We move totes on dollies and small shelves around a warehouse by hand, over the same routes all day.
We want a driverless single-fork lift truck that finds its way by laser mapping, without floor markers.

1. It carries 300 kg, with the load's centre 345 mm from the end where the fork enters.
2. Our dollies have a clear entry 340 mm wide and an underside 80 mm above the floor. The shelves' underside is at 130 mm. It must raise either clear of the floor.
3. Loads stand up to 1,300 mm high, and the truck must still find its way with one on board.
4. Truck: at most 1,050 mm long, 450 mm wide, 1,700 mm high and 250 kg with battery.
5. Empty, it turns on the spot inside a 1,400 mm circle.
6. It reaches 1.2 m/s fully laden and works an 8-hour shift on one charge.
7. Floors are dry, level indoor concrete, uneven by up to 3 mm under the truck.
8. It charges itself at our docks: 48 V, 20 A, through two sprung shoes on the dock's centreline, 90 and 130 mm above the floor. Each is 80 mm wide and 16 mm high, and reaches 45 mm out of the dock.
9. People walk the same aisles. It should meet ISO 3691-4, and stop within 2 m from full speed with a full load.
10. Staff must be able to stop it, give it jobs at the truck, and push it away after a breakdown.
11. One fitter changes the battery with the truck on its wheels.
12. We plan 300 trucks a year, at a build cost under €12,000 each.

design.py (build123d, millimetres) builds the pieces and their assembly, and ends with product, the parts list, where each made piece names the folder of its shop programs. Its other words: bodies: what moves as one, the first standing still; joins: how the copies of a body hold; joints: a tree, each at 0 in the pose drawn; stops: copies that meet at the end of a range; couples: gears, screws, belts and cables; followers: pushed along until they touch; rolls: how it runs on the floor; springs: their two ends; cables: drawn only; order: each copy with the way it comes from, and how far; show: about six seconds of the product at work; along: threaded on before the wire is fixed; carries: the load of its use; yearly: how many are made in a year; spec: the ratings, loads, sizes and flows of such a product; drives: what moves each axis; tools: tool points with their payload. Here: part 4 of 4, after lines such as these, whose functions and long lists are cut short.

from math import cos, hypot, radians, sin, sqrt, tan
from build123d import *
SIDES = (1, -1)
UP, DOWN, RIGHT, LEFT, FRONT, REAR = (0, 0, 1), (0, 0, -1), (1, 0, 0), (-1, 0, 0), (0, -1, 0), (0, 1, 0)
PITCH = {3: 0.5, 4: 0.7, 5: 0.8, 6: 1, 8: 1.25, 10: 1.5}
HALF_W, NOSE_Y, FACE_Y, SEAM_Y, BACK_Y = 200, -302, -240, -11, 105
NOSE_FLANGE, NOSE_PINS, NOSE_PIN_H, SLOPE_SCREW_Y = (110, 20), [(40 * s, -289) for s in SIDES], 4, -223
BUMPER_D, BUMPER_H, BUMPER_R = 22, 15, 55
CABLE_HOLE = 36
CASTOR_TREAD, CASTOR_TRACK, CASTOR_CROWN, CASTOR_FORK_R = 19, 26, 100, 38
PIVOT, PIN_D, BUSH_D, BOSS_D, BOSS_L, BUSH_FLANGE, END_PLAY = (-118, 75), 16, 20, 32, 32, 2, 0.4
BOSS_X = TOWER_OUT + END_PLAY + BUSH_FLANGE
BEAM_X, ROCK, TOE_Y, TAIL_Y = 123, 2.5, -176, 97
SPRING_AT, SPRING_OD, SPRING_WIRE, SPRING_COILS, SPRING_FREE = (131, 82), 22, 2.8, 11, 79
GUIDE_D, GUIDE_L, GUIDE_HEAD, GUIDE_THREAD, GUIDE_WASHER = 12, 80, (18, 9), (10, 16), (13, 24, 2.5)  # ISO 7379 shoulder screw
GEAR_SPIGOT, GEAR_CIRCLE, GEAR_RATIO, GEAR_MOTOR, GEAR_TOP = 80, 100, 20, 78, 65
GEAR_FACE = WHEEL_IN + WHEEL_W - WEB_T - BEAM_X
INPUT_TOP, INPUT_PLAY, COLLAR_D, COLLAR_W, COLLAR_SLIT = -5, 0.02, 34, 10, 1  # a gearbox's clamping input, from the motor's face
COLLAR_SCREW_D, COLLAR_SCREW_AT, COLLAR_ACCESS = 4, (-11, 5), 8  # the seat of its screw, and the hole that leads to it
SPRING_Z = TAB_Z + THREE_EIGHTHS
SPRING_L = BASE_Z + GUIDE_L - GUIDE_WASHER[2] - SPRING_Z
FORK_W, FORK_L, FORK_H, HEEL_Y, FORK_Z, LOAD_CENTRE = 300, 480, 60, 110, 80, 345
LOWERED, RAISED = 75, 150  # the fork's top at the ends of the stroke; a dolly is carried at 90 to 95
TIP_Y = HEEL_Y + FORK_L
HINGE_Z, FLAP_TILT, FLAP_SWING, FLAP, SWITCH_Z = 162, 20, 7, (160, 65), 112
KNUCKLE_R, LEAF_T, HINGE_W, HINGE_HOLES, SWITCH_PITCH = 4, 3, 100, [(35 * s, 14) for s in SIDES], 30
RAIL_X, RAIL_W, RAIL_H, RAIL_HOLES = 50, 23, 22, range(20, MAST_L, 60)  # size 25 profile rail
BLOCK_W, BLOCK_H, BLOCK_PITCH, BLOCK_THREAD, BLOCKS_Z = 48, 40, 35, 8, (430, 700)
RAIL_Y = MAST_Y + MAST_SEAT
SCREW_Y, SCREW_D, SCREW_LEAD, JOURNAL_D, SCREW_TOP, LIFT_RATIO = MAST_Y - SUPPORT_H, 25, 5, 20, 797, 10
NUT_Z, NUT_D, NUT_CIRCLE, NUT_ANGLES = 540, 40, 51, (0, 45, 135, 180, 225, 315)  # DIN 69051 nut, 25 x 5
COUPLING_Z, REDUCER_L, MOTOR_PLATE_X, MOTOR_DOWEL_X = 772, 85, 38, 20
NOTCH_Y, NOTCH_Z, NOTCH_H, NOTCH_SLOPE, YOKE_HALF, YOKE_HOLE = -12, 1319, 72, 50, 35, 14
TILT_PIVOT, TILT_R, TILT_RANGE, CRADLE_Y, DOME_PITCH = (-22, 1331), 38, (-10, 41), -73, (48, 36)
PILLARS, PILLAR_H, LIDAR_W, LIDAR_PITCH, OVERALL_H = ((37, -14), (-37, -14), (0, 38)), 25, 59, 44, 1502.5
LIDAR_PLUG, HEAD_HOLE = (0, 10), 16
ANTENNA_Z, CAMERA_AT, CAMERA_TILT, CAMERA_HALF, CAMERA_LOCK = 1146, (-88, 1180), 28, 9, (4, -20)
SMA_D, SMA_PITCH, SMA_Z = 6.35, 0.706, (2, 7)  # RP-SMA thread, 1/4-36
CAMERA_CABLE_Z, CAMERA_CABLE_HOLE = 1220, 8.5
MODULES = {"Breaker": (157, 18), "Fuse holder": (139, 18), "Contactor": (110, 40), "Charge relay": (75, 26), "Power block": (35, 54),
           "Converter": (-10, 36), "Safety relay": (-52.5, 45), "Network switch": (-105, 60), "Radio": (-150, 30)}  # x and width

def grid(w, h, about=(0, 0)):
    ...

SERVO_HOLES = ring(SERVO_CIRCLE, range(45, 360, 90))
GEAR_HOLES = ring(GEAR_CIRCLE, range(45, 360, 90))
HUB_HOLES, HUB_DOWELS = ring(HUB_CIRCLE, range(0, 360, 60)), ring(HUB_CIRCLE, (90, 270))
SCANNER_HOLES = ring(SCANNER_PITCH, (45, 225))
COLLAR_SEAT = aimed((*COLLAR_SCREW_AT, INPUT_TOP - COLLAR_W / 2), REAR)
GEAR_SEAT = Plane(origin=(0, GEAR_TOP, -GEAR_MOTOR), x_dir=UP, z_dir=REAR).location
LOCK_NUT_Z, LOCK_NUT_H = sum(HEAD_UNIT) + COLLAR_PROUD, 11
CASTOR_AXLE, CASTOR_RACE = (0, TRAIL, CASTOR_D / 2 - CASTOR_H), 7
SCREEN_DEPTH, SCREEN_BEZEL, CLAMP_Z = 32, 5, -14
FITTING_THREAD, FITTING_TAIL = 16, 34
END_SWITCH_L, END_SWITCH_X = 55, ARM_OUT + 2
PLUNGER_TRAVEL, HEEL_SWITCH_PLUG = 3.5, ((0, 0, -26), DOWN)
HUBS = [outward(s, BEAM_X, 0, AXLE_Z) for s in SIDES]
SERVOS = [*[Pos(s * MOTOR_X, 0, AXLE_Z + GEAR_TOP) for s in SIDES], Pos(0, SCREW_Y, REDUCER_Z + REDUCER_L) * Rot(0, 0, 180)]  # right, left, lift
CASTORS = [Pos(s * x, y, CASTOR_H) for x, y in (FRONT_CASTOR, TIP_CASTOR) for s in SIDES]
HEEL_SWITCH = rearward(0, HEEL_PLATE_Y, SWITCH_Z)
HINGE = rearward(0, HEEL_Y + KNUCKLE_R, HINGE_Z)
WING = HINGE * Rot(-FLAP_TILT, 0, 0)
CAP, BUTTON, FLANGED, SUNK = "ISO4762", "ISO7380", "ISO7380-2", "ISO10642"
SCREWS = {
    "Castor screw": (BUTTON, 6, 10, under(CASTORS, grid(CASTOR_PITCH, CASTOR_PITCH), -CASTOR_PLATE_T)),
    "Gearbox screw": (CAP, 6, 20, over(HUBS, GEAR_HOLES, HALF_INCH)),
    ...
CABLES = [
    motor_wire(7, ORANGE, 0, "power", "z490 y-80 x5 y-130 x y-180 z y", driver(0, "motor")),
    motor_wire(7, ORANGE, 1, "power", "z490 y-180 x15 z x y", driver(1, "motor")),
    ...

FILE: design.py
# ---------------------------------------------------------------- the product

def copies(name, count, first=1):
    return [f"{name}-{k}" for k in range(first, first + count)]


def all_screws(*names):
    return [copy for name in names for copy in copies(name, len(SCREWS[name][3]))]


def share(k, name, count):
    """The k-th set of so many copies."""
    return copies(name, count, (k - 1) * count + 1)


def one(*names, k=1):
    return [f"{name}-{k}" for name in names]


def made(material, finish, *names):
    return {name: {"folder": name.lower().replace(" ", "_"), "material": material, "finish": finish} for name in names}


def bought(name, finish, grams, *threads, **more):
    return {"bought": name, "finish": finish, "grams": grams, **({"threads": list(threads)} if threads else {}), **more}


def thread(d, start, end, pitch=None, male=False):
    return {"male": male, "d": d, "pitch": pitch or PITCH[d], "from": start, "to": end}


def tapped(d, holes, top, bottom, place=Pos()):
    return [thread(d, *[tuple((place * Pos(x, y, z)).position) for z in (top, bottom)]) for x, y in holes]


def put(names, way, travel):
    return {"put": names, "from": way, "travel": travel}


def group(name, *steps):
    return {"group": name, "steps": list(steps)}


def drive_in(name, which=None):
    """A step for each direction from which these screws go in."""
    *_, length, places = SCREWS[name]
    ways = {}
    for copy, place in zip(copies(name, len(places)), places):
        if which is None or copy in which:
            ways.setdefault(tuple(round(v, 4) for v in Plane(place).z_dir), []).append(copy)
    return [put(names, way, length + 1) for way, names in ways.items()]


def from_sides(name, count, travel):
    return [put(share(k, name, count), (s, 0, 0), travel) for k, s in enumerate(SIDES, 1)]


def castor(k):
    return [*one("Castor plate", "Castor fork", k=k), *share(k, "Castor wheels", 2)]


def hinge(name, on, at, axis, **more):
    return {"name": name, "type": "hinge", "on": on, "moves": name, "at": tuple(at), "axis": axis, **more}


BLACK, GREY, DARK_STEEL = "#2b2b2c paint", "#737779 paint", "blackened steel"
S235, S355, DC01 = "mild steel S235", "structural steel S355", "steel DC01"
SERVO = "brushless servo motor 48 V 400 W 3000 rpm 1.27 Nm with spring-applied brake and 17-bit encoder with sin/cos track"
GEARBOX = "right-angle planetary gearbox 20:1 with flange output, angular-contact bearings and lip seal"
REDUCER = "planetary reducer 60 mm 10:1"
BALL_SCREW = "ball screw 25 x 5 with flanged nut and wipers"
GUIDE = "profile rail guide size 25, rail 460 with two sealed blocks"
FOOT_BEARING, THRUST_BEARING = "EF20 support unit with ball bearing 6204", "EK20 support unit with paired angular-contact bearings 7204"
CASTOR = "heavy-duty swivel castor 50, 60 high, trail 18, plate 80 x 80, two crowned cast nylon wheels on ball bearings, 400 kg"
ANTENNA = "Wi-Fi elbow antenna with captive RP-SMA coupling nut"
SPRING_HINGE, HEEL_SENSOR = "spring hinge 100 x 42 with end stops", "roller plunger limit switch 24 V"
NAVIGATION_LIDAR, DOME_LIDAR = "2D navigation lidar 360 degrees 24 V 5 W", "3D lidar 65 x 65 x 60, 24 V 6.5 W"
TOUCHSCREEN = "touchscreen panel 7 inch 24 V 4 W"
FITTING_MALE = thread(22, (0, 0, 0), (0, 0, -FITTING_THREAD), 1, male=True)
COLLAR_THREAD = tapped(COLLAR_SCREW_D, [(0, 0)], -COLLAR_SCREW_AT[1] - COLLAR_SLIT / 2, -COLLAR_SCREW_AT[1] - 11, COLLAR_SEAT)
HANDS = (("right", 1, 1), ("left", 2, -1))  # name, copy number and side
CASTOR_NAMES = ("right front", "left front", "right tip", "left tip")
SLOPE_OUT = (0, -sqrt(0.5), sqrt(0.5))
SLOPE_IN = (0, sqrt(0.5), -sqrt(0.5))
OVER_NOSE_PINS = [(0, 0, NOSE_PIN_H + 0.5), (0, -110, 0)]

PIECES = {
    **made(S355, BLACK, "Base plate", "Fork arm", "Castor bridge", "Castor pad", "Spring tab", "Lidar guard", "Mast ledge", "Mast seat"),
    **made(S235, BLACK, "Tower side", "Top plate", "Pivot lug", "Leg rib", "Battery tray", "Cable bar", "Cover bracket", "Service bracket", "Skirt tab", "Rocker beam",
           "Rocker boss", "Fork deck", "Fork tip plate", "Heel plate", "Flap stop", "Scanner bridge", "Console", "Console rib", "Post", "Post foot",
           "Head plate", "Sensor cradle", "Camera bracket", "Lidar plate"),
    **made(DC01, BLACK, "Nose", "Right panel", "Left panel", "Rear panel", "Scanner shield", "Sensor yoke", "Heel flap"),
    **made(DC01, GREY, "Grey cover"),
    **made(S235, "zinc steel", "Mast", "Motor plate", "Nut carrier", "Nut bracket", "Carriage plate"),
    **made("ductile iron", BLACK, "Wheel core"),
    **made("alloy steel 42CrMo4", DARK_STEEL, "Pivot pin"),
    **made("spring steel", DARK_STEEL, "Rocker spring"),
    **made("TPU", "#262627 rubber", "Tyre"),
    **made("rubber NBR", "#262627 rubber", "Stop pad"),
    **made("acrylic", "#10e8f4 plastic", "Front lens", "Side lens"),
    **made("acetal (POM)", "#333335 plastic", "Contact block"),
    **made("copper", "copper", "Charging contact"),
    **made("galvanised steel DX51D", "zinc steel", "Electrical plate", "Console shim"),
    **made("FR4", "green plastic", "IO board"),

    **{name: {"bought": f"{standard} M{d}x{length}", "finish": "zinc steel" if name == "Wheel screw" else DARK_STEEL} for name, (standard, d, length, _) in SCREWS.items()},
    **{name: bought(f"flanged button head screw ISO 7380-2 M{d} x {length}", DARK_STEEL, round(d * d * (length + 1.5 * d) / 180, 1), thread(d, (0, 0, 0), (0, 0, -length), male=True))
       for name, (standard, d, length, _) in SCREWS.items() if standard == FLANGED},
    **{name: {"bought": size} for name, size in (("Pin clip", "DIN6799 12"), ("Fan nut", "ISO10511 M3"), ("Tilt washer", "DIN137 M3"),
       ("Hub dowel", "ISO2338 5x16"), ("Nose pin", "ISO2338 5x16"), ("Mast dowel", "ISO2338 8x24"), ("Arm dowel", "ISO2338 8x24"), ("Mast washer", "ISO7089 M10"),
       ("Spring washer", "ISO7089 M12"), ("End switch nut", "ISO4035 M12x1"), ("Board standoff", "STANDOFF M3x8"))},
    "Spring guide": bought("shoulder screw ISO 7379 12 x 80, M10", DARK_STEEL, 95, thread(GUIDE_THREAD[0], (0, 0, 0), (0, 0, -GUIDE_THREAD[1]), male=True)),
    "Contact washer": bought("large brass washer ISO 7093 M5", "brass", 1.6, material="brass"),
    "Contact sleeve": bought("brass spacer sleeve 5.3 x 8 x 9", "brass", 2.1, material="brass"),
    "Lug riser": bought("brass spacer sleeve 5.3 x 10 x 8", "brass", 3.8, material="brass"),
    "Ring lug": bought("ring lug DIN 46237 5-6 with insulated barrel", "copper", 2.5, material="copper"),
    **{name: bought(f"nylon P-clip for a {d} mm cable", "black plastic", 0.6, material="PA6")
       for name, d in (("Power clip", 7), ("Encoder clip", 5), ("Tip clip", 4), ("Heel clip", 3))},
    "Thumb screw": bought("knurled thumb screw DIN 464 M5 x 12", DARK_STEEL, 16, thread(5, (0, 0, 0), (0, 0, -12), male=True)),
    "Pillar": bought("hexagon spacer M4 x 25, male and female", "zinc steel", 8, thread(4, (0, 0, 0), (0, 0, -6), male=True), *tapped(4, [(0, 0)], PILLAR_H, PILLAR_H - 9)),
    "Ring nut": bought("panel nut M22 x 1", "zinc steel", 6, thread(22, (0, 0, 0), (0, 0, 5), 1)),
    "Bearing nut": bought("bearing lock nut M20 x 1", DARK_STEEL, 40, thread(JOURNAL_D, (0, 0, 0), (0, 0, LOCK_NUT_H), 1)),
    "Pivot bush": bought("oil-free flanged bush 16 x 20 x 14", "bronze", 14, material="sintered bronze"),
    **{name: bought(f"rubber grommet for a {hole} hole", "black rubber", grams, material="rubber")
       for name, hole, grams in (("Grommet", CABLE_HOLE, 5), ("Head grommet", HEAD_HOLE, 2), ("Yoke grommet", YOKE_HOLE, 1), ("Camera grommet", CAMERA_CABLE_HOLE, 0.5))},

    "Servo": bought(SERVO, "#1c1c1e paint", 1450),
    "Servo rotor": bought(SERVO, "steel", 500),
    "Gearbox": bought(GEARBOX, "#596273 paint", 3000, *tapped(6, GEAR_HOLES, 0, -10), *tapped(5, SERVO_HOLES, 0, -12, GEAR_SEAT)),
    "Gearbox output": bought(GEARBOX, "steel", 1400, *tapped(6, HUB_HOLES, GEAR_FACE, GEAR_FACE - 12)),
    "Gearbox input": bought(GEARBOX, "steel", 100, *COLLAR_THREAD),
    "Lift reducer": bought(REDUCER, "aluminium", 800, *tapped(5, SERVO_HOLES, 0, 12), *tapped(5, SERVO_HOLES, REDUCER_L, REDUCER_L - 12)),
    "Reducer output": bought(REDUCER, "steel", 200),
    "Reducer input": bought(REDUCER, "steel", 90, *COLLAR_THREAD),
    "Coupling": bought("jaw coupling 40 x 54, keyed bores 14, 17 Nm", "aluminium", 160),
    "Ball screw": bought(BALL_SCREW, "steel", 1030, thread(JOURNAL_D, (0, 0, LOCK_NUT_Z - 1), (0, 0, LOCK_NUT_Z + LOCK_NUT_H + 3), 1, male=True)),
    "Ball nut": bought(BALL_SCREW, "steel", 380),
    "Foot bearing": bought(FOOT_BEARING, DARK_STEEL, 600),
    "Foot bearing ring": bought(FOOT_BEARING, "steel", 110),
    "Thrust bearing": bought(THRUST_BEARING, DARK_STEEL, 1050),
    "Thrust bearing rings": bought(THRUST_BEARING, "steel", 220),
    "Rail": bought(GUIDE, "steel", 1480),
    "Rail block": bought(GUIDE, "steel", 510, *tapped(6, grid(BLOCK_PITCH, BLOCK_PITCH), BLOCK_H, BLOCK_H - BLOCK_THREAD)),
    "Castor plate": bought(CASTOR, DARK_STEEL, 200),
    "Castor fork": bought(CASTOR, DARK_STEEL, 330),
    "Castor wheels": bought(CASTOR, "#262627 plastic", 70),
    "Hinge leaf": bought(SPRING_HINGE, DARK_STEEL, 55),
    "Hinge wing": bought(SPRING_HINGE, DARK_STEEL, 45, *tapped(3, [(x, -y) for x, y in HINGE_HOLES], -1, LEAF_T - 1)),

    "Heel switch": bought(HEEL_SENSOR, "black plastic", 60, *tapped(3, [(s * SWITCH_PITCH / 2, 0) for s in SIDES], 0, -8)),
    "Heel plunger": bought(HEEL_SENSOR, DARK_STEEL, 8),
    "End switch": bought("inductive proximity switch M12 24 V", "steel", 25, thread(12, (0, 0, 0), (0, 0, END_SWITCH_L - 10), 1, male=True)),
    "Tip sensor": bought("photoelectric distance sensor 24 V 1 W with two switching outputs", "#a8a8aa plastic", 45),
    "Bumper": bought("self-adhesive safety edge 15 x 22, 24 V, formed to the nose", "#1f1f20 rubber", 190),
    "Corner lidar": bought("obstacle lidar 270 degrees 24 V 3 W with four field sets, their selection inputs, and slow and stop field outputs", "#1b1b1d plastic", 160, *tapped(4, SCANNER_HOLES, 0, -8)),
    "Navigation lidar": bought(NAVIGATION_LIDAR, "#c4c6c9 paint", 260, *tapped(4, grid(LIDAR_PITCH, LIDAR_PITCH), 0, 8)),
    "Lidar window": bought(NAVIGATION_LIDAR, "#111113 plastic", 60),
    "Lidar display": bought(NAVIGATION_LIDAR, "#2458d8 plastic", 1),
    "Dome lidar": bought(DOME_LIDAR, "aluminium", 235, *tapped(3, grid(*DOME_PITCH[::-1]), 0, 7)),
    "Lidar dome": bought(DOME_LIDAR, "#0b2f70 plastic", 30),
    "Camera": bought("recognition camera 24 V 2 W with tilt foot", "#202022 plastic", 70, thread(5, (-CAMERA_HALF, 0, 0), (CAMERA_HALF, 0, 0)),
                     thread(4, (-CAMERA_HALF, *CAMERA_LOCK), (CAMERA_HALF, *CAMERA_LOCK))),
    "Antenna socket": bought("RP-SMA bulkhead socket M8 x 1 with pigtail", "brass", 6, thread(8, (0, 0, 0), (0, 0, -6), 1, male=True),
                             thread(SMA_D, (0, 0, SMA_Z[1]), (0, 0, SMA_Z[0]), SMA_PITCH, male=True), material="brass"),
    "Antenna": bought(ANTENNA, "#232325 plastic", 9),
    "Antenna nut": bought(ANTENNA, DARK_STEEL, 3, thread(SMA_D, (0, 0, SMA_Z[0]), (0, 0, SMA_Z[1]), SMA_PITCH)),
    "Touchscreen": bought(TOUCHSCREEN, "#303032 plastic", 520),
    "Screen glass": bought(TOUCHSCREEN, "#1d1c1b plastic", 35),
    "Screen clamp": bought("panel fixing clip M4", "zinc steel", 7, *tapped(4, [(0, 6)], CLAMP_Z - 4.5, CLAMP_Z + 4.5)),
    "Stop button": bought("emergency stop button 22 mm, 2 NC contacts, 24 V", "#e01e22 plastic", 45, FITTING_MALE),
    "Stop collar": bought("emergency stop legend ring 46 mm", "#e8b818 plastic", 2),
    "Push button": bought("metal push button 22 mm 24 V", "stainless steel", 30, FITTING_MALE),
    "Charge socket": bought("keyed two-pole charging socket 22 mm, 48 V 20 A, touch-proof", "black plastic", 30, FITTING_MALE),
    "Release switch": bought("key switch 22 mm 24 V, 2 NO and 2 NC contacts", "stainless steel", 40, FITTING_MALE),
    "Pack socket": bought("keyed two-pole socket 22 mm, 24 V 2 A, touch-proof", "black plastic", 30, FITTING_MALE),
    "Network socket": bought("RJ45 panel socket 22 mm", "#333335 plastic", 18, FITTING_MALE),
    "Front LED strip": bought("LED light bar 24 V 3 W on an aluminium strip 246 x 20, with plug", "white plastic", 26),
    "Side LED strip": bought("LED light bar 24 V 4 W on an aluminium strip 338 x 20, with plug", "white plastic", 35),
    "Vent filter": bought("filter grille 48 x 48", "#1e1e1f plastic", 6),
    "Fan": bought("fan 40 x 40 x 10, 24 V 1.5 W, with plug", "black plastic", 17),
    "Fan guard": bought("wire finger guard 40 x 40", "zinc steel", 4),
    "Speaker": bought("boxed speaker 8 ohm 5 W", "black plastic", 110),

    "Battery": bought("lithium battery pack 48 V 35 Ah with protection BMS, thermistor, 60 A fuse, remote on/off input and charge port", "#27477a paint", 16000),

    "Servo driver": bought("servo driver 48 V 15 A, 35 A peak, with CAN, 24 V logic supply, brake output with a release input that feeds the brake directly, safe torque off, "
                           "quick stop input (SS1) and encoder loop-through", "#3a3d42 paint", 380),
    "Controller": bought("navigation controller with inertial sensor 24 V 20 W", "aluminium", 750),
    "Module rail": bought("top-hat rail EN 60715 35 x 7.5, 335 long", "zinc steel", 110),
    "Breaker": bought("single-pole DC circuit breaker 48 V 50 A", "#dcdcda plastic", 120),
    "Fuse holder": bought("rail fuse holder with 6 A fuse, 10 x 38", "#dcdcda plastic", 65),
    "Contactor": bought("DC contactor 48 V 80 A, coil 24 V", "#4a4c50 plastic", 340),
    "Charge relay": bought("DC relay 48 V 40 A, coil 24 V", "#4a4c50 plastic", 160),
    "Power block": bought("two-pole distribution block 48 V 100 A with three 15 A fuses", "#8f9296 plastic", 190),
    "Converter": bought("DC-DC converter 48 V to 24 V 120 W", "aluminium", 450),
    "Safety relay": bought("configurable two-channel safety relay 24 V with two-axis speed and ramp monitor", "#e8c21a plastic", 290),
    "Network switch": bought("Ethernet switch 24 V with passive PoE, 10 ports", "#2f5d8a paint", 420),
    "Radio": bought("Wi-Fi roaming client 24 V PoE 4 W", "#5d6166 paint", 210),
}

BODIES = {
    "frame": [],
    "fork": [*one("Carriage plate", "Fork deck", "Fork tip plate", "Heel plate", "Hinge leaf", "Heel switch", "Ball nut", "Nut carrier", "Nut bracket"),
             *copies("Fork arm", 2), *copies("Arm dowel", 2), *copies("Flap stop", 2), *copies("Rail block", 4),
             *all_screws("Arm screw", "Block screw", "Nut bracket screw", "Ball nut screw", "Hinge screw", "Heel switch screw")],
    "lift screw": one("Ball screw", "Foot bearing ring", "Thrust bearing rings", "Bearing nut", "Coupling", "Reducer output"),
    "lift rotor": ["Servo rotor-3", "Reducer input-1", "Collar screw-3"],
    "flap": [*one("Hinge wing", "Heel flap"), *all_screws("Flap screw")],
    "plunger": one("Heel plunger"),
    "lidar tilt": [*one("Sensor cradle", "Dome lidar", "Lidar dome"), *copies("Tilt washer", 4), *all_screws("Dome lidar screw", "Tilt screw")],
}
JOINTS = [
    {"name": "lift", "type": "slide", "on": "frame", "moves": "fork", "at": (0, RAIL_Y + RAIL_H, NUT_Z), "axis": UP, "range": (LOWERED - FORK_Z, RAISED - FORK_Z)},
    hinge("lift screw", "frame", (0, SCREW_Y, LOCK_NUT_Z), UP),
    hinge("lift rotor", "frame", SERVOS[2].position, UP),
    hinge("flap", "fork", HINGE.position, LEFT, range=(0, FLAP_SWING), holds_by=one("Hinge leaf", "Hinge wing")),
    {"name": "plunger", "type": "slide", "on": "fork", "moves": "plunger", "at": tuple(HEEL_SWITCH.position), "axis": FRONT, "range": (0, PLUNGER_TRAVEL)},
    hinge("lidar tilt", "frame", (0, *TILT_PIVOT), RIGHT, range=TILT_RANGE, holds_by=["Tilt washer-2", "Sensor yoke-1"]),
    # The camera is set in height along its bracket's slot, and counts as fixed
]
COUPLES = [
    {"follows": "lift screw", "drive": "lift", "ratio": -360 / SCREW_LEAD, "between": one("Ball screw", "Ball nut"), "unit": True},
    {"follows": "lift rotor", "drive": "lift screw", "ratio": LIFT_RATIO, "between": one("Reducer input", "Reducer output"), "unit": True},
]
STOPS = [{"joint": "lift", "at": end - FORK_Z, "between": [f"{name}-1", pad]}
         for end, name, pad in zip((LOWERED, RAISED), ("Nut carrier", "Nut bracket"), copies("Stop pad", 2))]
STOPS.append({"joint": "flap", "at": FLAP_SWING, "between": one("Heel flap", "Flap stop")})
# 1.27 Nm through 10:1 and the 5 mm lead give 13 kN; the driver limits the lift to 4.5 kN
DRIVES = [{"joint": "lift", "by": one("Servo", "Servo rotor", k=3), "rated": 4500, "peak": 9000, "speed": 25, "brake": True}]
SPRINGS, ROCKER_STEPS, WHEELS_ON_FLOOR = [], [], [[f"{hand} wheel", f"Tyre-{k}"] for hand, k, _ in HANDS]
JOINS = [
    # Welds are MAG fillets, stitched on sheet and on the fork's deck; the mast's four seats are welded while bolted to a flat gauge plate
    *[[copy, "Base plate-1", "weld"] for name in ("Tower side", "Pivot lug", "Leg rib", "Skirt tab") for copy in copies(name, 2)],
    *[[f"{a}-1", copy, "weld"] for a, b in (("Top plate", "Tower side"), ("Battery tray", "Tower side"), ("Cable bar", "Tower side"), ("Mast ledge", "Tower side"),
      ("Castor bridge", "Leg rib"), ("Fork deck", "Fork arm"), ("Heel plate", "Flap stop"), ("Scanner bridge", "Scanner shield"), ("Console", "Console rib"))
      for copy in copies(b, 2)],
    *[[*one(a, b), "weld"] for a, b in (("Fork tip plate", "Fork deck"), ("Heel plate", "Fork deck"), ("Post", "Post foot"), ("Head plate", "Post"), ("Sensor yoke", "Post"))],
    ["Service bracket-1", "Tower side-2", "weld"],
    ["Nut bracket-1", "Nut carrier-1", "rests"],
    # Dowels, here and in the wheel cores, are a light drive fit with retaining compound; the pieces that they locate lift off them
    *[[copy, f"{seat}-1", "press"] for name, count, seat in (("Mast dowel", 6, "Mast"), ("Arm dowel", 2, "Carriage plate"), ("Nose pin", 2, "Base plate"))
      for copy in copies(name, count)],
    *[[copy, "Mast-1", "glue"] for copy in copies("Stop pad", 2)],
    # The support units' rings are a push fit, held by the lock nut at the head and by a circlip at the foot
    *[[*one(name, "Ball screw"), "press"] for name in ("Foot bearing ring", "Thrust bearing rings")],
    # The coupling's hubs slide onto keys, and their own clamp screws lock them
    *[[*one("Coupling", name), "press"] for name in ("Ball screw", "Reducer output")],
    ["Reducer input-1", "Servo rotor-3", "clamp"],
    *[[copy, "Electrical plate-1", "press"] for copy in copies("Board standoff", 4)],
    *[[f"{name}-1", "Module rail-1", "snap"] for name in MODULES],
    *[[copy, "Touchscreen-1", "clamp"] for copy in copies("Screen clamp", 4)],  # each hooks into a slot, and its screw draws it tight
    # Lenses, LED strips and bumper hold by acrylic foam tape, which gives as they grow with heat
    *[[*one(a, b), "glue"] for a, b in (("Front lens", "Nose"), ("Front LED strip", "Front lens"), ("Bumper", "Base plate"), ("Screen glass", "Touchscreen"))],
]

for hand, k, s in HANDS:
    rocker, wheel, rotor = f"{hand} rocker", f"{hand} wheel", f"{hand} rotor"
    BODIES[rocker] = [*one("Rocker beam", "Rocker boss", "Castor pad", "Spring tab", "Gearbox", "Servo", "Castor plate", k=k), *share(k, "Pivot bush", 2),
                      *share(k, "Gearbox screw", 4), *share(k, "Motor screw", 4), *share(k, "Castor screw", 4)]
    BODIES[wheel] = [*one("Wheel core", "Tyre", "Gearbox output", k=k), *share(k, "Wheel screw", 6), *share(k, "Hub dowel", 2)]
    BODIES[rotor] = one("Servo rotor", "Gearbox input", "Collar screw", k=k)
    # A rocker follows an uneven floor; on a level one its two wheels hold it at 0
    JOINTS += [hinge(rocker, "frame", (s * (BOSS_X + BOSS_L / 2), *PIVOT), RIGHT, range=(-ROCK, ROCK)),
               hinge(wheel, rocker, HUBS[k - 1].position, RIGHT), hinge(rotor, rocker, SERVOS[k - 1].position, UP)]
    COUPLES.append({"follows": rotor, "drive": wheel, "ratio": s * GEAR_RATIO, "between": one("Gearbox input", "Gearbox output", k=k), "unit": True})
    STOPS += [{"joint": rocker, "at": at, "between": [f"{name}-{k}", "Base plate-1"]} for at, name in ((ROCK, "Rocker beam"), (-ROCK, "Spring tab"))]
    DRIVES.append({"joint": wheel, "by": one("Servo", "Servo rotor", k=k), "rated": 23, "peak": 68, "speed": 900, "brake": True})
    SPRINGS.append({"copy": f"Rocker spring-{k}", "from": [rocker, (s * SPRING_AT[0], SPRING_AT[1], SPRING_Z)],
                    "to": ["frame", (s * SPRING_AT[0], SPRING_AT[1], SPRING_Z + SPRING_L)]})
    JOINS += [*[[*one(name, "Rocker beam", k=k), "weld"] for name in ("Rocker boss", "Castor pad", "Spring tab")],
              *[[copy, f"Tower side-{k}", "weld"] for copy in [*share(k, "Cover bracket", 3), *share(k, "Mast seat", 2)]],
              *[[copy, f"Rocker boss-{k}", "press"] for copy in share(k, "Pivot bush", 2)],
              *[[copy, f"Wheel core-{k}", "press"] for copy in share(k, "Hub dowel", 2)],
              [*one("Gearbox input", "Servo rotor", k=k), "clamp"], [*one("Tyre", "Wheel core", k=k), "overmould"],
              [f"Side lens-{k}", f"{hand.title()} panel-1", "glue"], [*one("Side LED strip", "Side lens", k=k), "glue"]]
    out, inward = (s, 0, 0), (-s, 0, 0)
    ROCKER_STEPS += [
        group(rocker, {"put": one("Rocker beam", k=k)}, put(one("Rocker boss", k=k), out, 25), put(one("Castor pad", k=k), FRONT, 30), put(one("Spring tab", k=k), REAR, 10),
              put([f"Pivot bush-{2 * k - 1}"], out, 15), put([f"Pivot bush-{2 * k}"], inward, 15),
              put(castor(k), DOWN, 20), *drive_in("Castor screw", share(k, "Castor screw", 4)),
              put(one("Gearbox", "Gearbox output", "Gearbox input", k=k), inward, 75), *drive_in("Gearbox screw", share(k, "Gearbox screw", 4)),
              put(one("Servo", "Servo rotor", k=k), UP, 35), *drive_in("Motor screw", share(k, "Motor screw", 4)),
              *drive_in("Collar screw", one("Collar screw", k=k))),
        {"put": [f"@{rocker}"], "path": [(0, 0, 46), (s * 200, 0, 0)]},
        put(one("Pivot pin", k=k), out, 70), put(one("Pin clip", k=k), FRONT, 25),
        put(one("Rocker spring", k=k), UP, 20), put(one("Spring washer", k=k), UP, 5), put(one("Spring guide", k=k), UP, 100),
        group(wheel, {"put": one("Wheel core", k=k)}, {"put": one("Tyre", k=k), "in_place": "poured"},  # it is moulded onto the core
              put(share(k, "Hub dowel", 2), inward, 10)),
        put([f"@{wheel}"], out, 55), *drive_in("Wheel screw", share(k, "Wheel screw", 6)),
    ]

for k, (name, place) in enumerate(zip(CASTOR_NAMES, CASTORS), 1):
    BODIES[f"{name} swivel"] = one("Castor fork", k=k)
    JOINTS.append(hinge(f"{name} swivel", name.replace("front", "rocker") if "front" in name else "frame", place.position, UP))
    for (_, n, s), copy in zip(HANDS, share(k, "Castor wheels", 2)):
        BODIES[f"{name} castor {n}"] = [copy]
        JOINTS.append(hinge(f"{name} castor {n}", f"{name} swivel", (place * Pos(CASTOR_AXLE) * Pos(s * CASTOR_TRACK / 2, 0, 0)).position, RIGHT))
        WHEELS_ON_FLOOR.append([f"{name} castor {n}", copy])

# Each weldment is welded, reamed and coated as soon as its plates stand together; cables go in before the covers
ORDER = [
    {"put": one("Base plate")},
    put(copies("Leg rib", 2), UP, 20), put(one("Castor bridge"), UP, 20), put(copies("Tower side", 2), UP, 20), put(copies("Pivot lug", 2), UP, 20),
    put(copies("Skirt tab", 2), UP, 20), put(one("Battery tray"), FRONT, 180), put(one("Cable bar"), REAR, 150), put(one("Top plate"), UP, 20),
    put(one("Mast ledge"), REAR, 100), put(copies("Mast seat", 4), REAR, 110), *from_sides("Cover bracket", 3, 20), put(one("Service bracket"), LEFT, 20),
    put(copies("Nose pin", 2), UP, 15),
    *[put(castor(k + 2), (s, 0, 0), 90) for _, k, s in HANDS], *drive_in("Castor screw", copies("Castor screw", 8, 9)),
    put(one("Tip sensor"), UP, 20), *drive_in("Tip sensor screw"),
    put(copies("Tip clip", 2, 2), UP, 10), *drive_in("Clip screw", copies("Clip screw", 2, 7)),
    *ROCKER_STEPS,
    put([*copies("Power clip", 2), *copies("Encoder clip", 2), *one("Heel clip", "Tip clip")], REAR, 150),
    *drive_in("Clip screw", copies("Clip screw", 6)),

    group("ball screw", {"put": one("Ball screw", "Ball nut")}, put(one("Nut carrier"), UP, 280), *drive_in("Ball nut screw"), put(one("Nut bracket"), UP, 270),
          put(one("Foot bearing", "Foot bearing ring"), DOWN, 30), put(one("Thrust bearing", "Thrust bearing rings"), UP, 100), put(one("Bearing nut"), UP, 60),
          put(one("Coupling"), UP, 30)),
    group("lift motor", {"put": one("Motor plate")}, put(one("Lift reducer", "Reducer output", "Reducer input"), UP, 40), *drive_in("Reducer screw"),
          put(one("Servo", "Servo rotor", k=3), UP, 35), *drive_in("Motor screw", share(3, "Motor screw", 4)), *drive_in("Collar screw", one("Collar screw", k=3))),
    group("flap", {"put": one("Hinge leaf", "Hinge wing")}, put(one("Heel flap"), tuple(-Plane(WING).z_dir), 10), *drive_in("Flap screw")),
    # The arms are bolted to the carriage before the deck is welded to them, so that no fit lies between them; the carriage is masked for coating
    group("fork", {"put": one("Carriage plate")}, *from_sides("Arm dowel", 1, 15), *from_sides("Fork arm", 1, 20), *drive_in("Arm screw"),
          put(one("Fork deck"), UP, 60), put(one("Fork tip plate"), REAR, 10), put(one("Heel plate"), UP, 20), put(copies("Flap stop", 2), REAR, 10),
          put(one("Heel switch", "Heel plunger"), FRONT, 25), *drive_in("Heel switch screw"), put(["@flap"], REAR, 10), *drive_in("Hinge screw")),
    # The lift is built lying on the bench, where the blocks stay on their rails
    group("lift", {"put": one("Mast")}, put(copies("Mast dowel", 4), FRONT, 20), put(copies("Mast dowel", 2, 5), UP, 15), put(copies("Stop pad", 2), REAR, 25),
          put(copies("Rail", 2), REAR, 10), *drive_in("Rail screw"), put(["Rail block-2", "Rail block-4"], UP, 180), put(["Rail block-1", "Rail block-3"], DOWN, 110),
          put(["@ball screw"], FRONT, 70), *drive_in("Support screw"), put(["@lift motor"], UP, 30), *drive_in("Motor plate screw"),
          put(["@fork"], REAR, 40), *drive_in("Block screw"), *drive_in("Nut bracket screw")),
    {"put": ["@lift"], "path": [(0, 0, 46), (0, 320, 0)]}, put(copies("Mast washer", 4), FRONT, 5), *drive_in("Mast screw"),
    put(copies("End switch", 2), LEFT, 30), put(copies("End switch nut", 2), LEFT, 40),

    group("contacts", {"put": one("Contact block")}, put(copies("Charging contact", 2), FRONT, 15), put(copies("Contact sleeve", 4), REAR, 12),
          put(copies("Contact washer", 4), REAR, 5), *drive_in("Contact screw")),
    group("scanners", {"put": one("Scanner bridge")}, put(copies("Scanner shield", 2), DOWN, 10),
          *[{"put": one("Corner lidar", k=k), "path": [(0, 0, -4.5), (s * 60, -60, 0)]} for _, k, s in HANDS], *drive_in("Corner lidar screw"),
          put(["@contacts"], FRONT, 15), *drive_in("Contact block screw"),
          put(copies("Lug riser", 2), REAR, 10), put(copies("Ring lug", 2), REAR, 10), *drive_in("Lug screw")),
    {"put": ["@scanners"], "path": OVER_NOSE_PINS}, *drive_in("Stay screw"), *drive_in("Bridge screw"), put(one("Bumper"), FRONT, 40),

    group("electrics", {"put": one("Electrical plate")}, put(copies("Board standoff", 4), REAR, 10), put(one("IO board"), FRONT, 10), *drive_in("Board screw"),
          put([*copies("Servo driver", 3), *one("Controller", "Module rail")], FRONT, 10), *drive_in("Module screw"), *drive_in("Module rail screw"),
          put(one(*MODULES), FRONT, 10)),
    put(["@electrics"], FRONT, 120), *drive_in("Plate screw"), put(one("Battery"), FRONT, 200), *drive_in("Battery screw"),
    put(one("Speaker"), LEFT, 20), *drive_in("Speaker screw"), put(one("Grommet"), UP, 12),
    put(one("Charge socket", "Release switch", "Pack socket"), LEFT, 40), {"put": copies("Ring nut", 3, 6), "path": [(35, 0, 0), (0, -45, 0), (-70, 0, 0)]},

    group("dome lidar", {"put": one("Sensor cradle")}, put(one("Dome lidar", "Lidar dome"), FRONT, 15), *drive_in("Dome lidar screw")),
    group("top lidar", {"put": one("Lidar plate")}, put(one("Navigation lidar", "Lidar window", "Lidar display"), UP, 15), *drive_in("Lidar screw")),
    group("post", {"put": one("Post")}, put(one("Post foot"), DOWN, 10), put(one("Sensor yoke"), FRONT, 25), put(one("Head plate"), UP, 10),
          put(one("Head grommet"), UP, 10), put(one("Camera grommet", "Yoke grommet"), FRONT, 8), *from_sides("Antenna socket", 1, 10),
          put(copies("Pillar", 3), UP, 10), put(["@top lidar"], UP, 15), *drive_in("Pillar screw"), *from_sides("Lidar guard", 1, 30), *drive_in("Guard screw"),
          put(["@dome lidar"], FRONT, 60), *from_sides("Tilt washer", 2, 5), *drive_in("Tilt screw"),
          put(one("Camera bracket"), FRONT, 10), *drive_in("Camera bracket screw"),
          put(one("Camera"), RIGHT, 30), put(one("Thumb screw"), LEFT, 15), *drive_in("Camera screw")),
    put(["@post"], UP, 10), *drive_in("Post screw"), *[put(one("Antenna", "Antenna nut", k=k), (s, 0, 0), 10) for _, k, s in HANDS],

    group("console", {"put": one("Console")}, put(copies("Console rib", 2), SLOPE_IN, 10), put(one("Touchscreen", "Screen glass"), SLOPE_OUT, 55),
          *[put(copies("Screen clamp", 4)[first::2], (0, e, e), 10) for first, e in enumerate(SIDES)], *drive_in("Clamp screw"),
          put(one("Stop collar"), SLOPE_OUT, 5),
          put([*one("Stop button"), *copies("Push button", 2), *copies("Network socket", 2)], SLOPE_OUT, 40), put(copies("Ring nut", 5), SLOPE_IN, 40)),
    put(["@console"], SLOPE_OUT, 70), put(one("Console shim"), SLOPE_IN, 25), *drive_in("Console screw"),

    put(one("Rear panel"), REAR, 20),
    group("nose", {"put": one("Nose")}, put(one("Front lens"), REAR, 5), put(one("Front LED strip"), REAR, 5)),
    {"put": ["@nose"], "path": OVER_NOSE_PINS}, *drive_in("Slope screw"),
    group("right side", {"put": one("Right panel")}, put(one("Side lens"), LEFT, 5), put(one("Side LED strip"), LEFT, 5), put(one("Fan"), LEFT, 5),
          put(one("Fan guard"), LEFT, 5), put(one("Vent filter"), RIGHT, 5), *drive_in("Fan screw"), put(copies("Fan nut", 4), LEFT, 8)),
    group("left side", {"put": one("Left panel")}, put(one("Side lens", k=2), RIGHT, 5), put(one("Side LED strip", k=2), RIGHT, 5)),
    put(["@right side"], RIGHT, 110), put(["@left side"], LEFT, 110), *drive_in("Side screw"), *drive_in("Rear screw"),
    put(one("Grey cover"), FRONT, 300), *drive_in("Grey cover screw"),
]

product = {
    "name": "Single-fork laser SLAM truck, 300 kg",
    "yearly": 300,
    "pieces": PIECES,
    "bodies": BODIES,
    "joins": JOINS,
    "joints": JOINTS,
    "stops": STOPS,
    "couples": COUPLES,
    "followers": [{"joint": "plunger", "between": one("Heel plunger", "Heel flap"), "toward": -1}],
    "springs": SPRINGS,
    "drives": DRIVES,
    "rolls": {"along": FRONT, "wheels": WHEELS_ON_FLOOR},
    "tools": [{"on": "Fork deck-1", "at": (0, HEEL_Y + LOAD_CENTRE, FORK_Z), "payload_kg": 300}],
    "carries": [{"on": one("Fork deck"), "newtons": 2943}],
    "cables": CABLES,
    "order": ORDER,
    "show": [
        {"move": {"lift": LOWERED - FORK_Z}, "seconds": 0.4},
        {"move": {"roll": -500}, "seconds": 1.4},
        {"move": {"flap": FLAP_SWING}, "seconds": 0.3},
        {"move": {"lift": RAISED - FORK_Z}, "seconds": 1.5},
        {"move": {"roll": 0}, "seconds": 1.4},
        {"move": {"lift": 0, "flap": 0}, "seconds": 1.2},
    ],
    "spec": {"size": (2 * HALF_W, TIP_Y - NOSE_Y + BUMPER_D, OVERALL_H), "grams": 221000, "volts": 48, "watts": 200, "run_hours": 8,  # watts: the mean of a shift
             "loads": [{"on": "Fork deck-1", "newtons": 2943, "way": DOWN, "at": (0, HEEL_Y + LOAD_CENTRE, FORK_Z)}]},
}
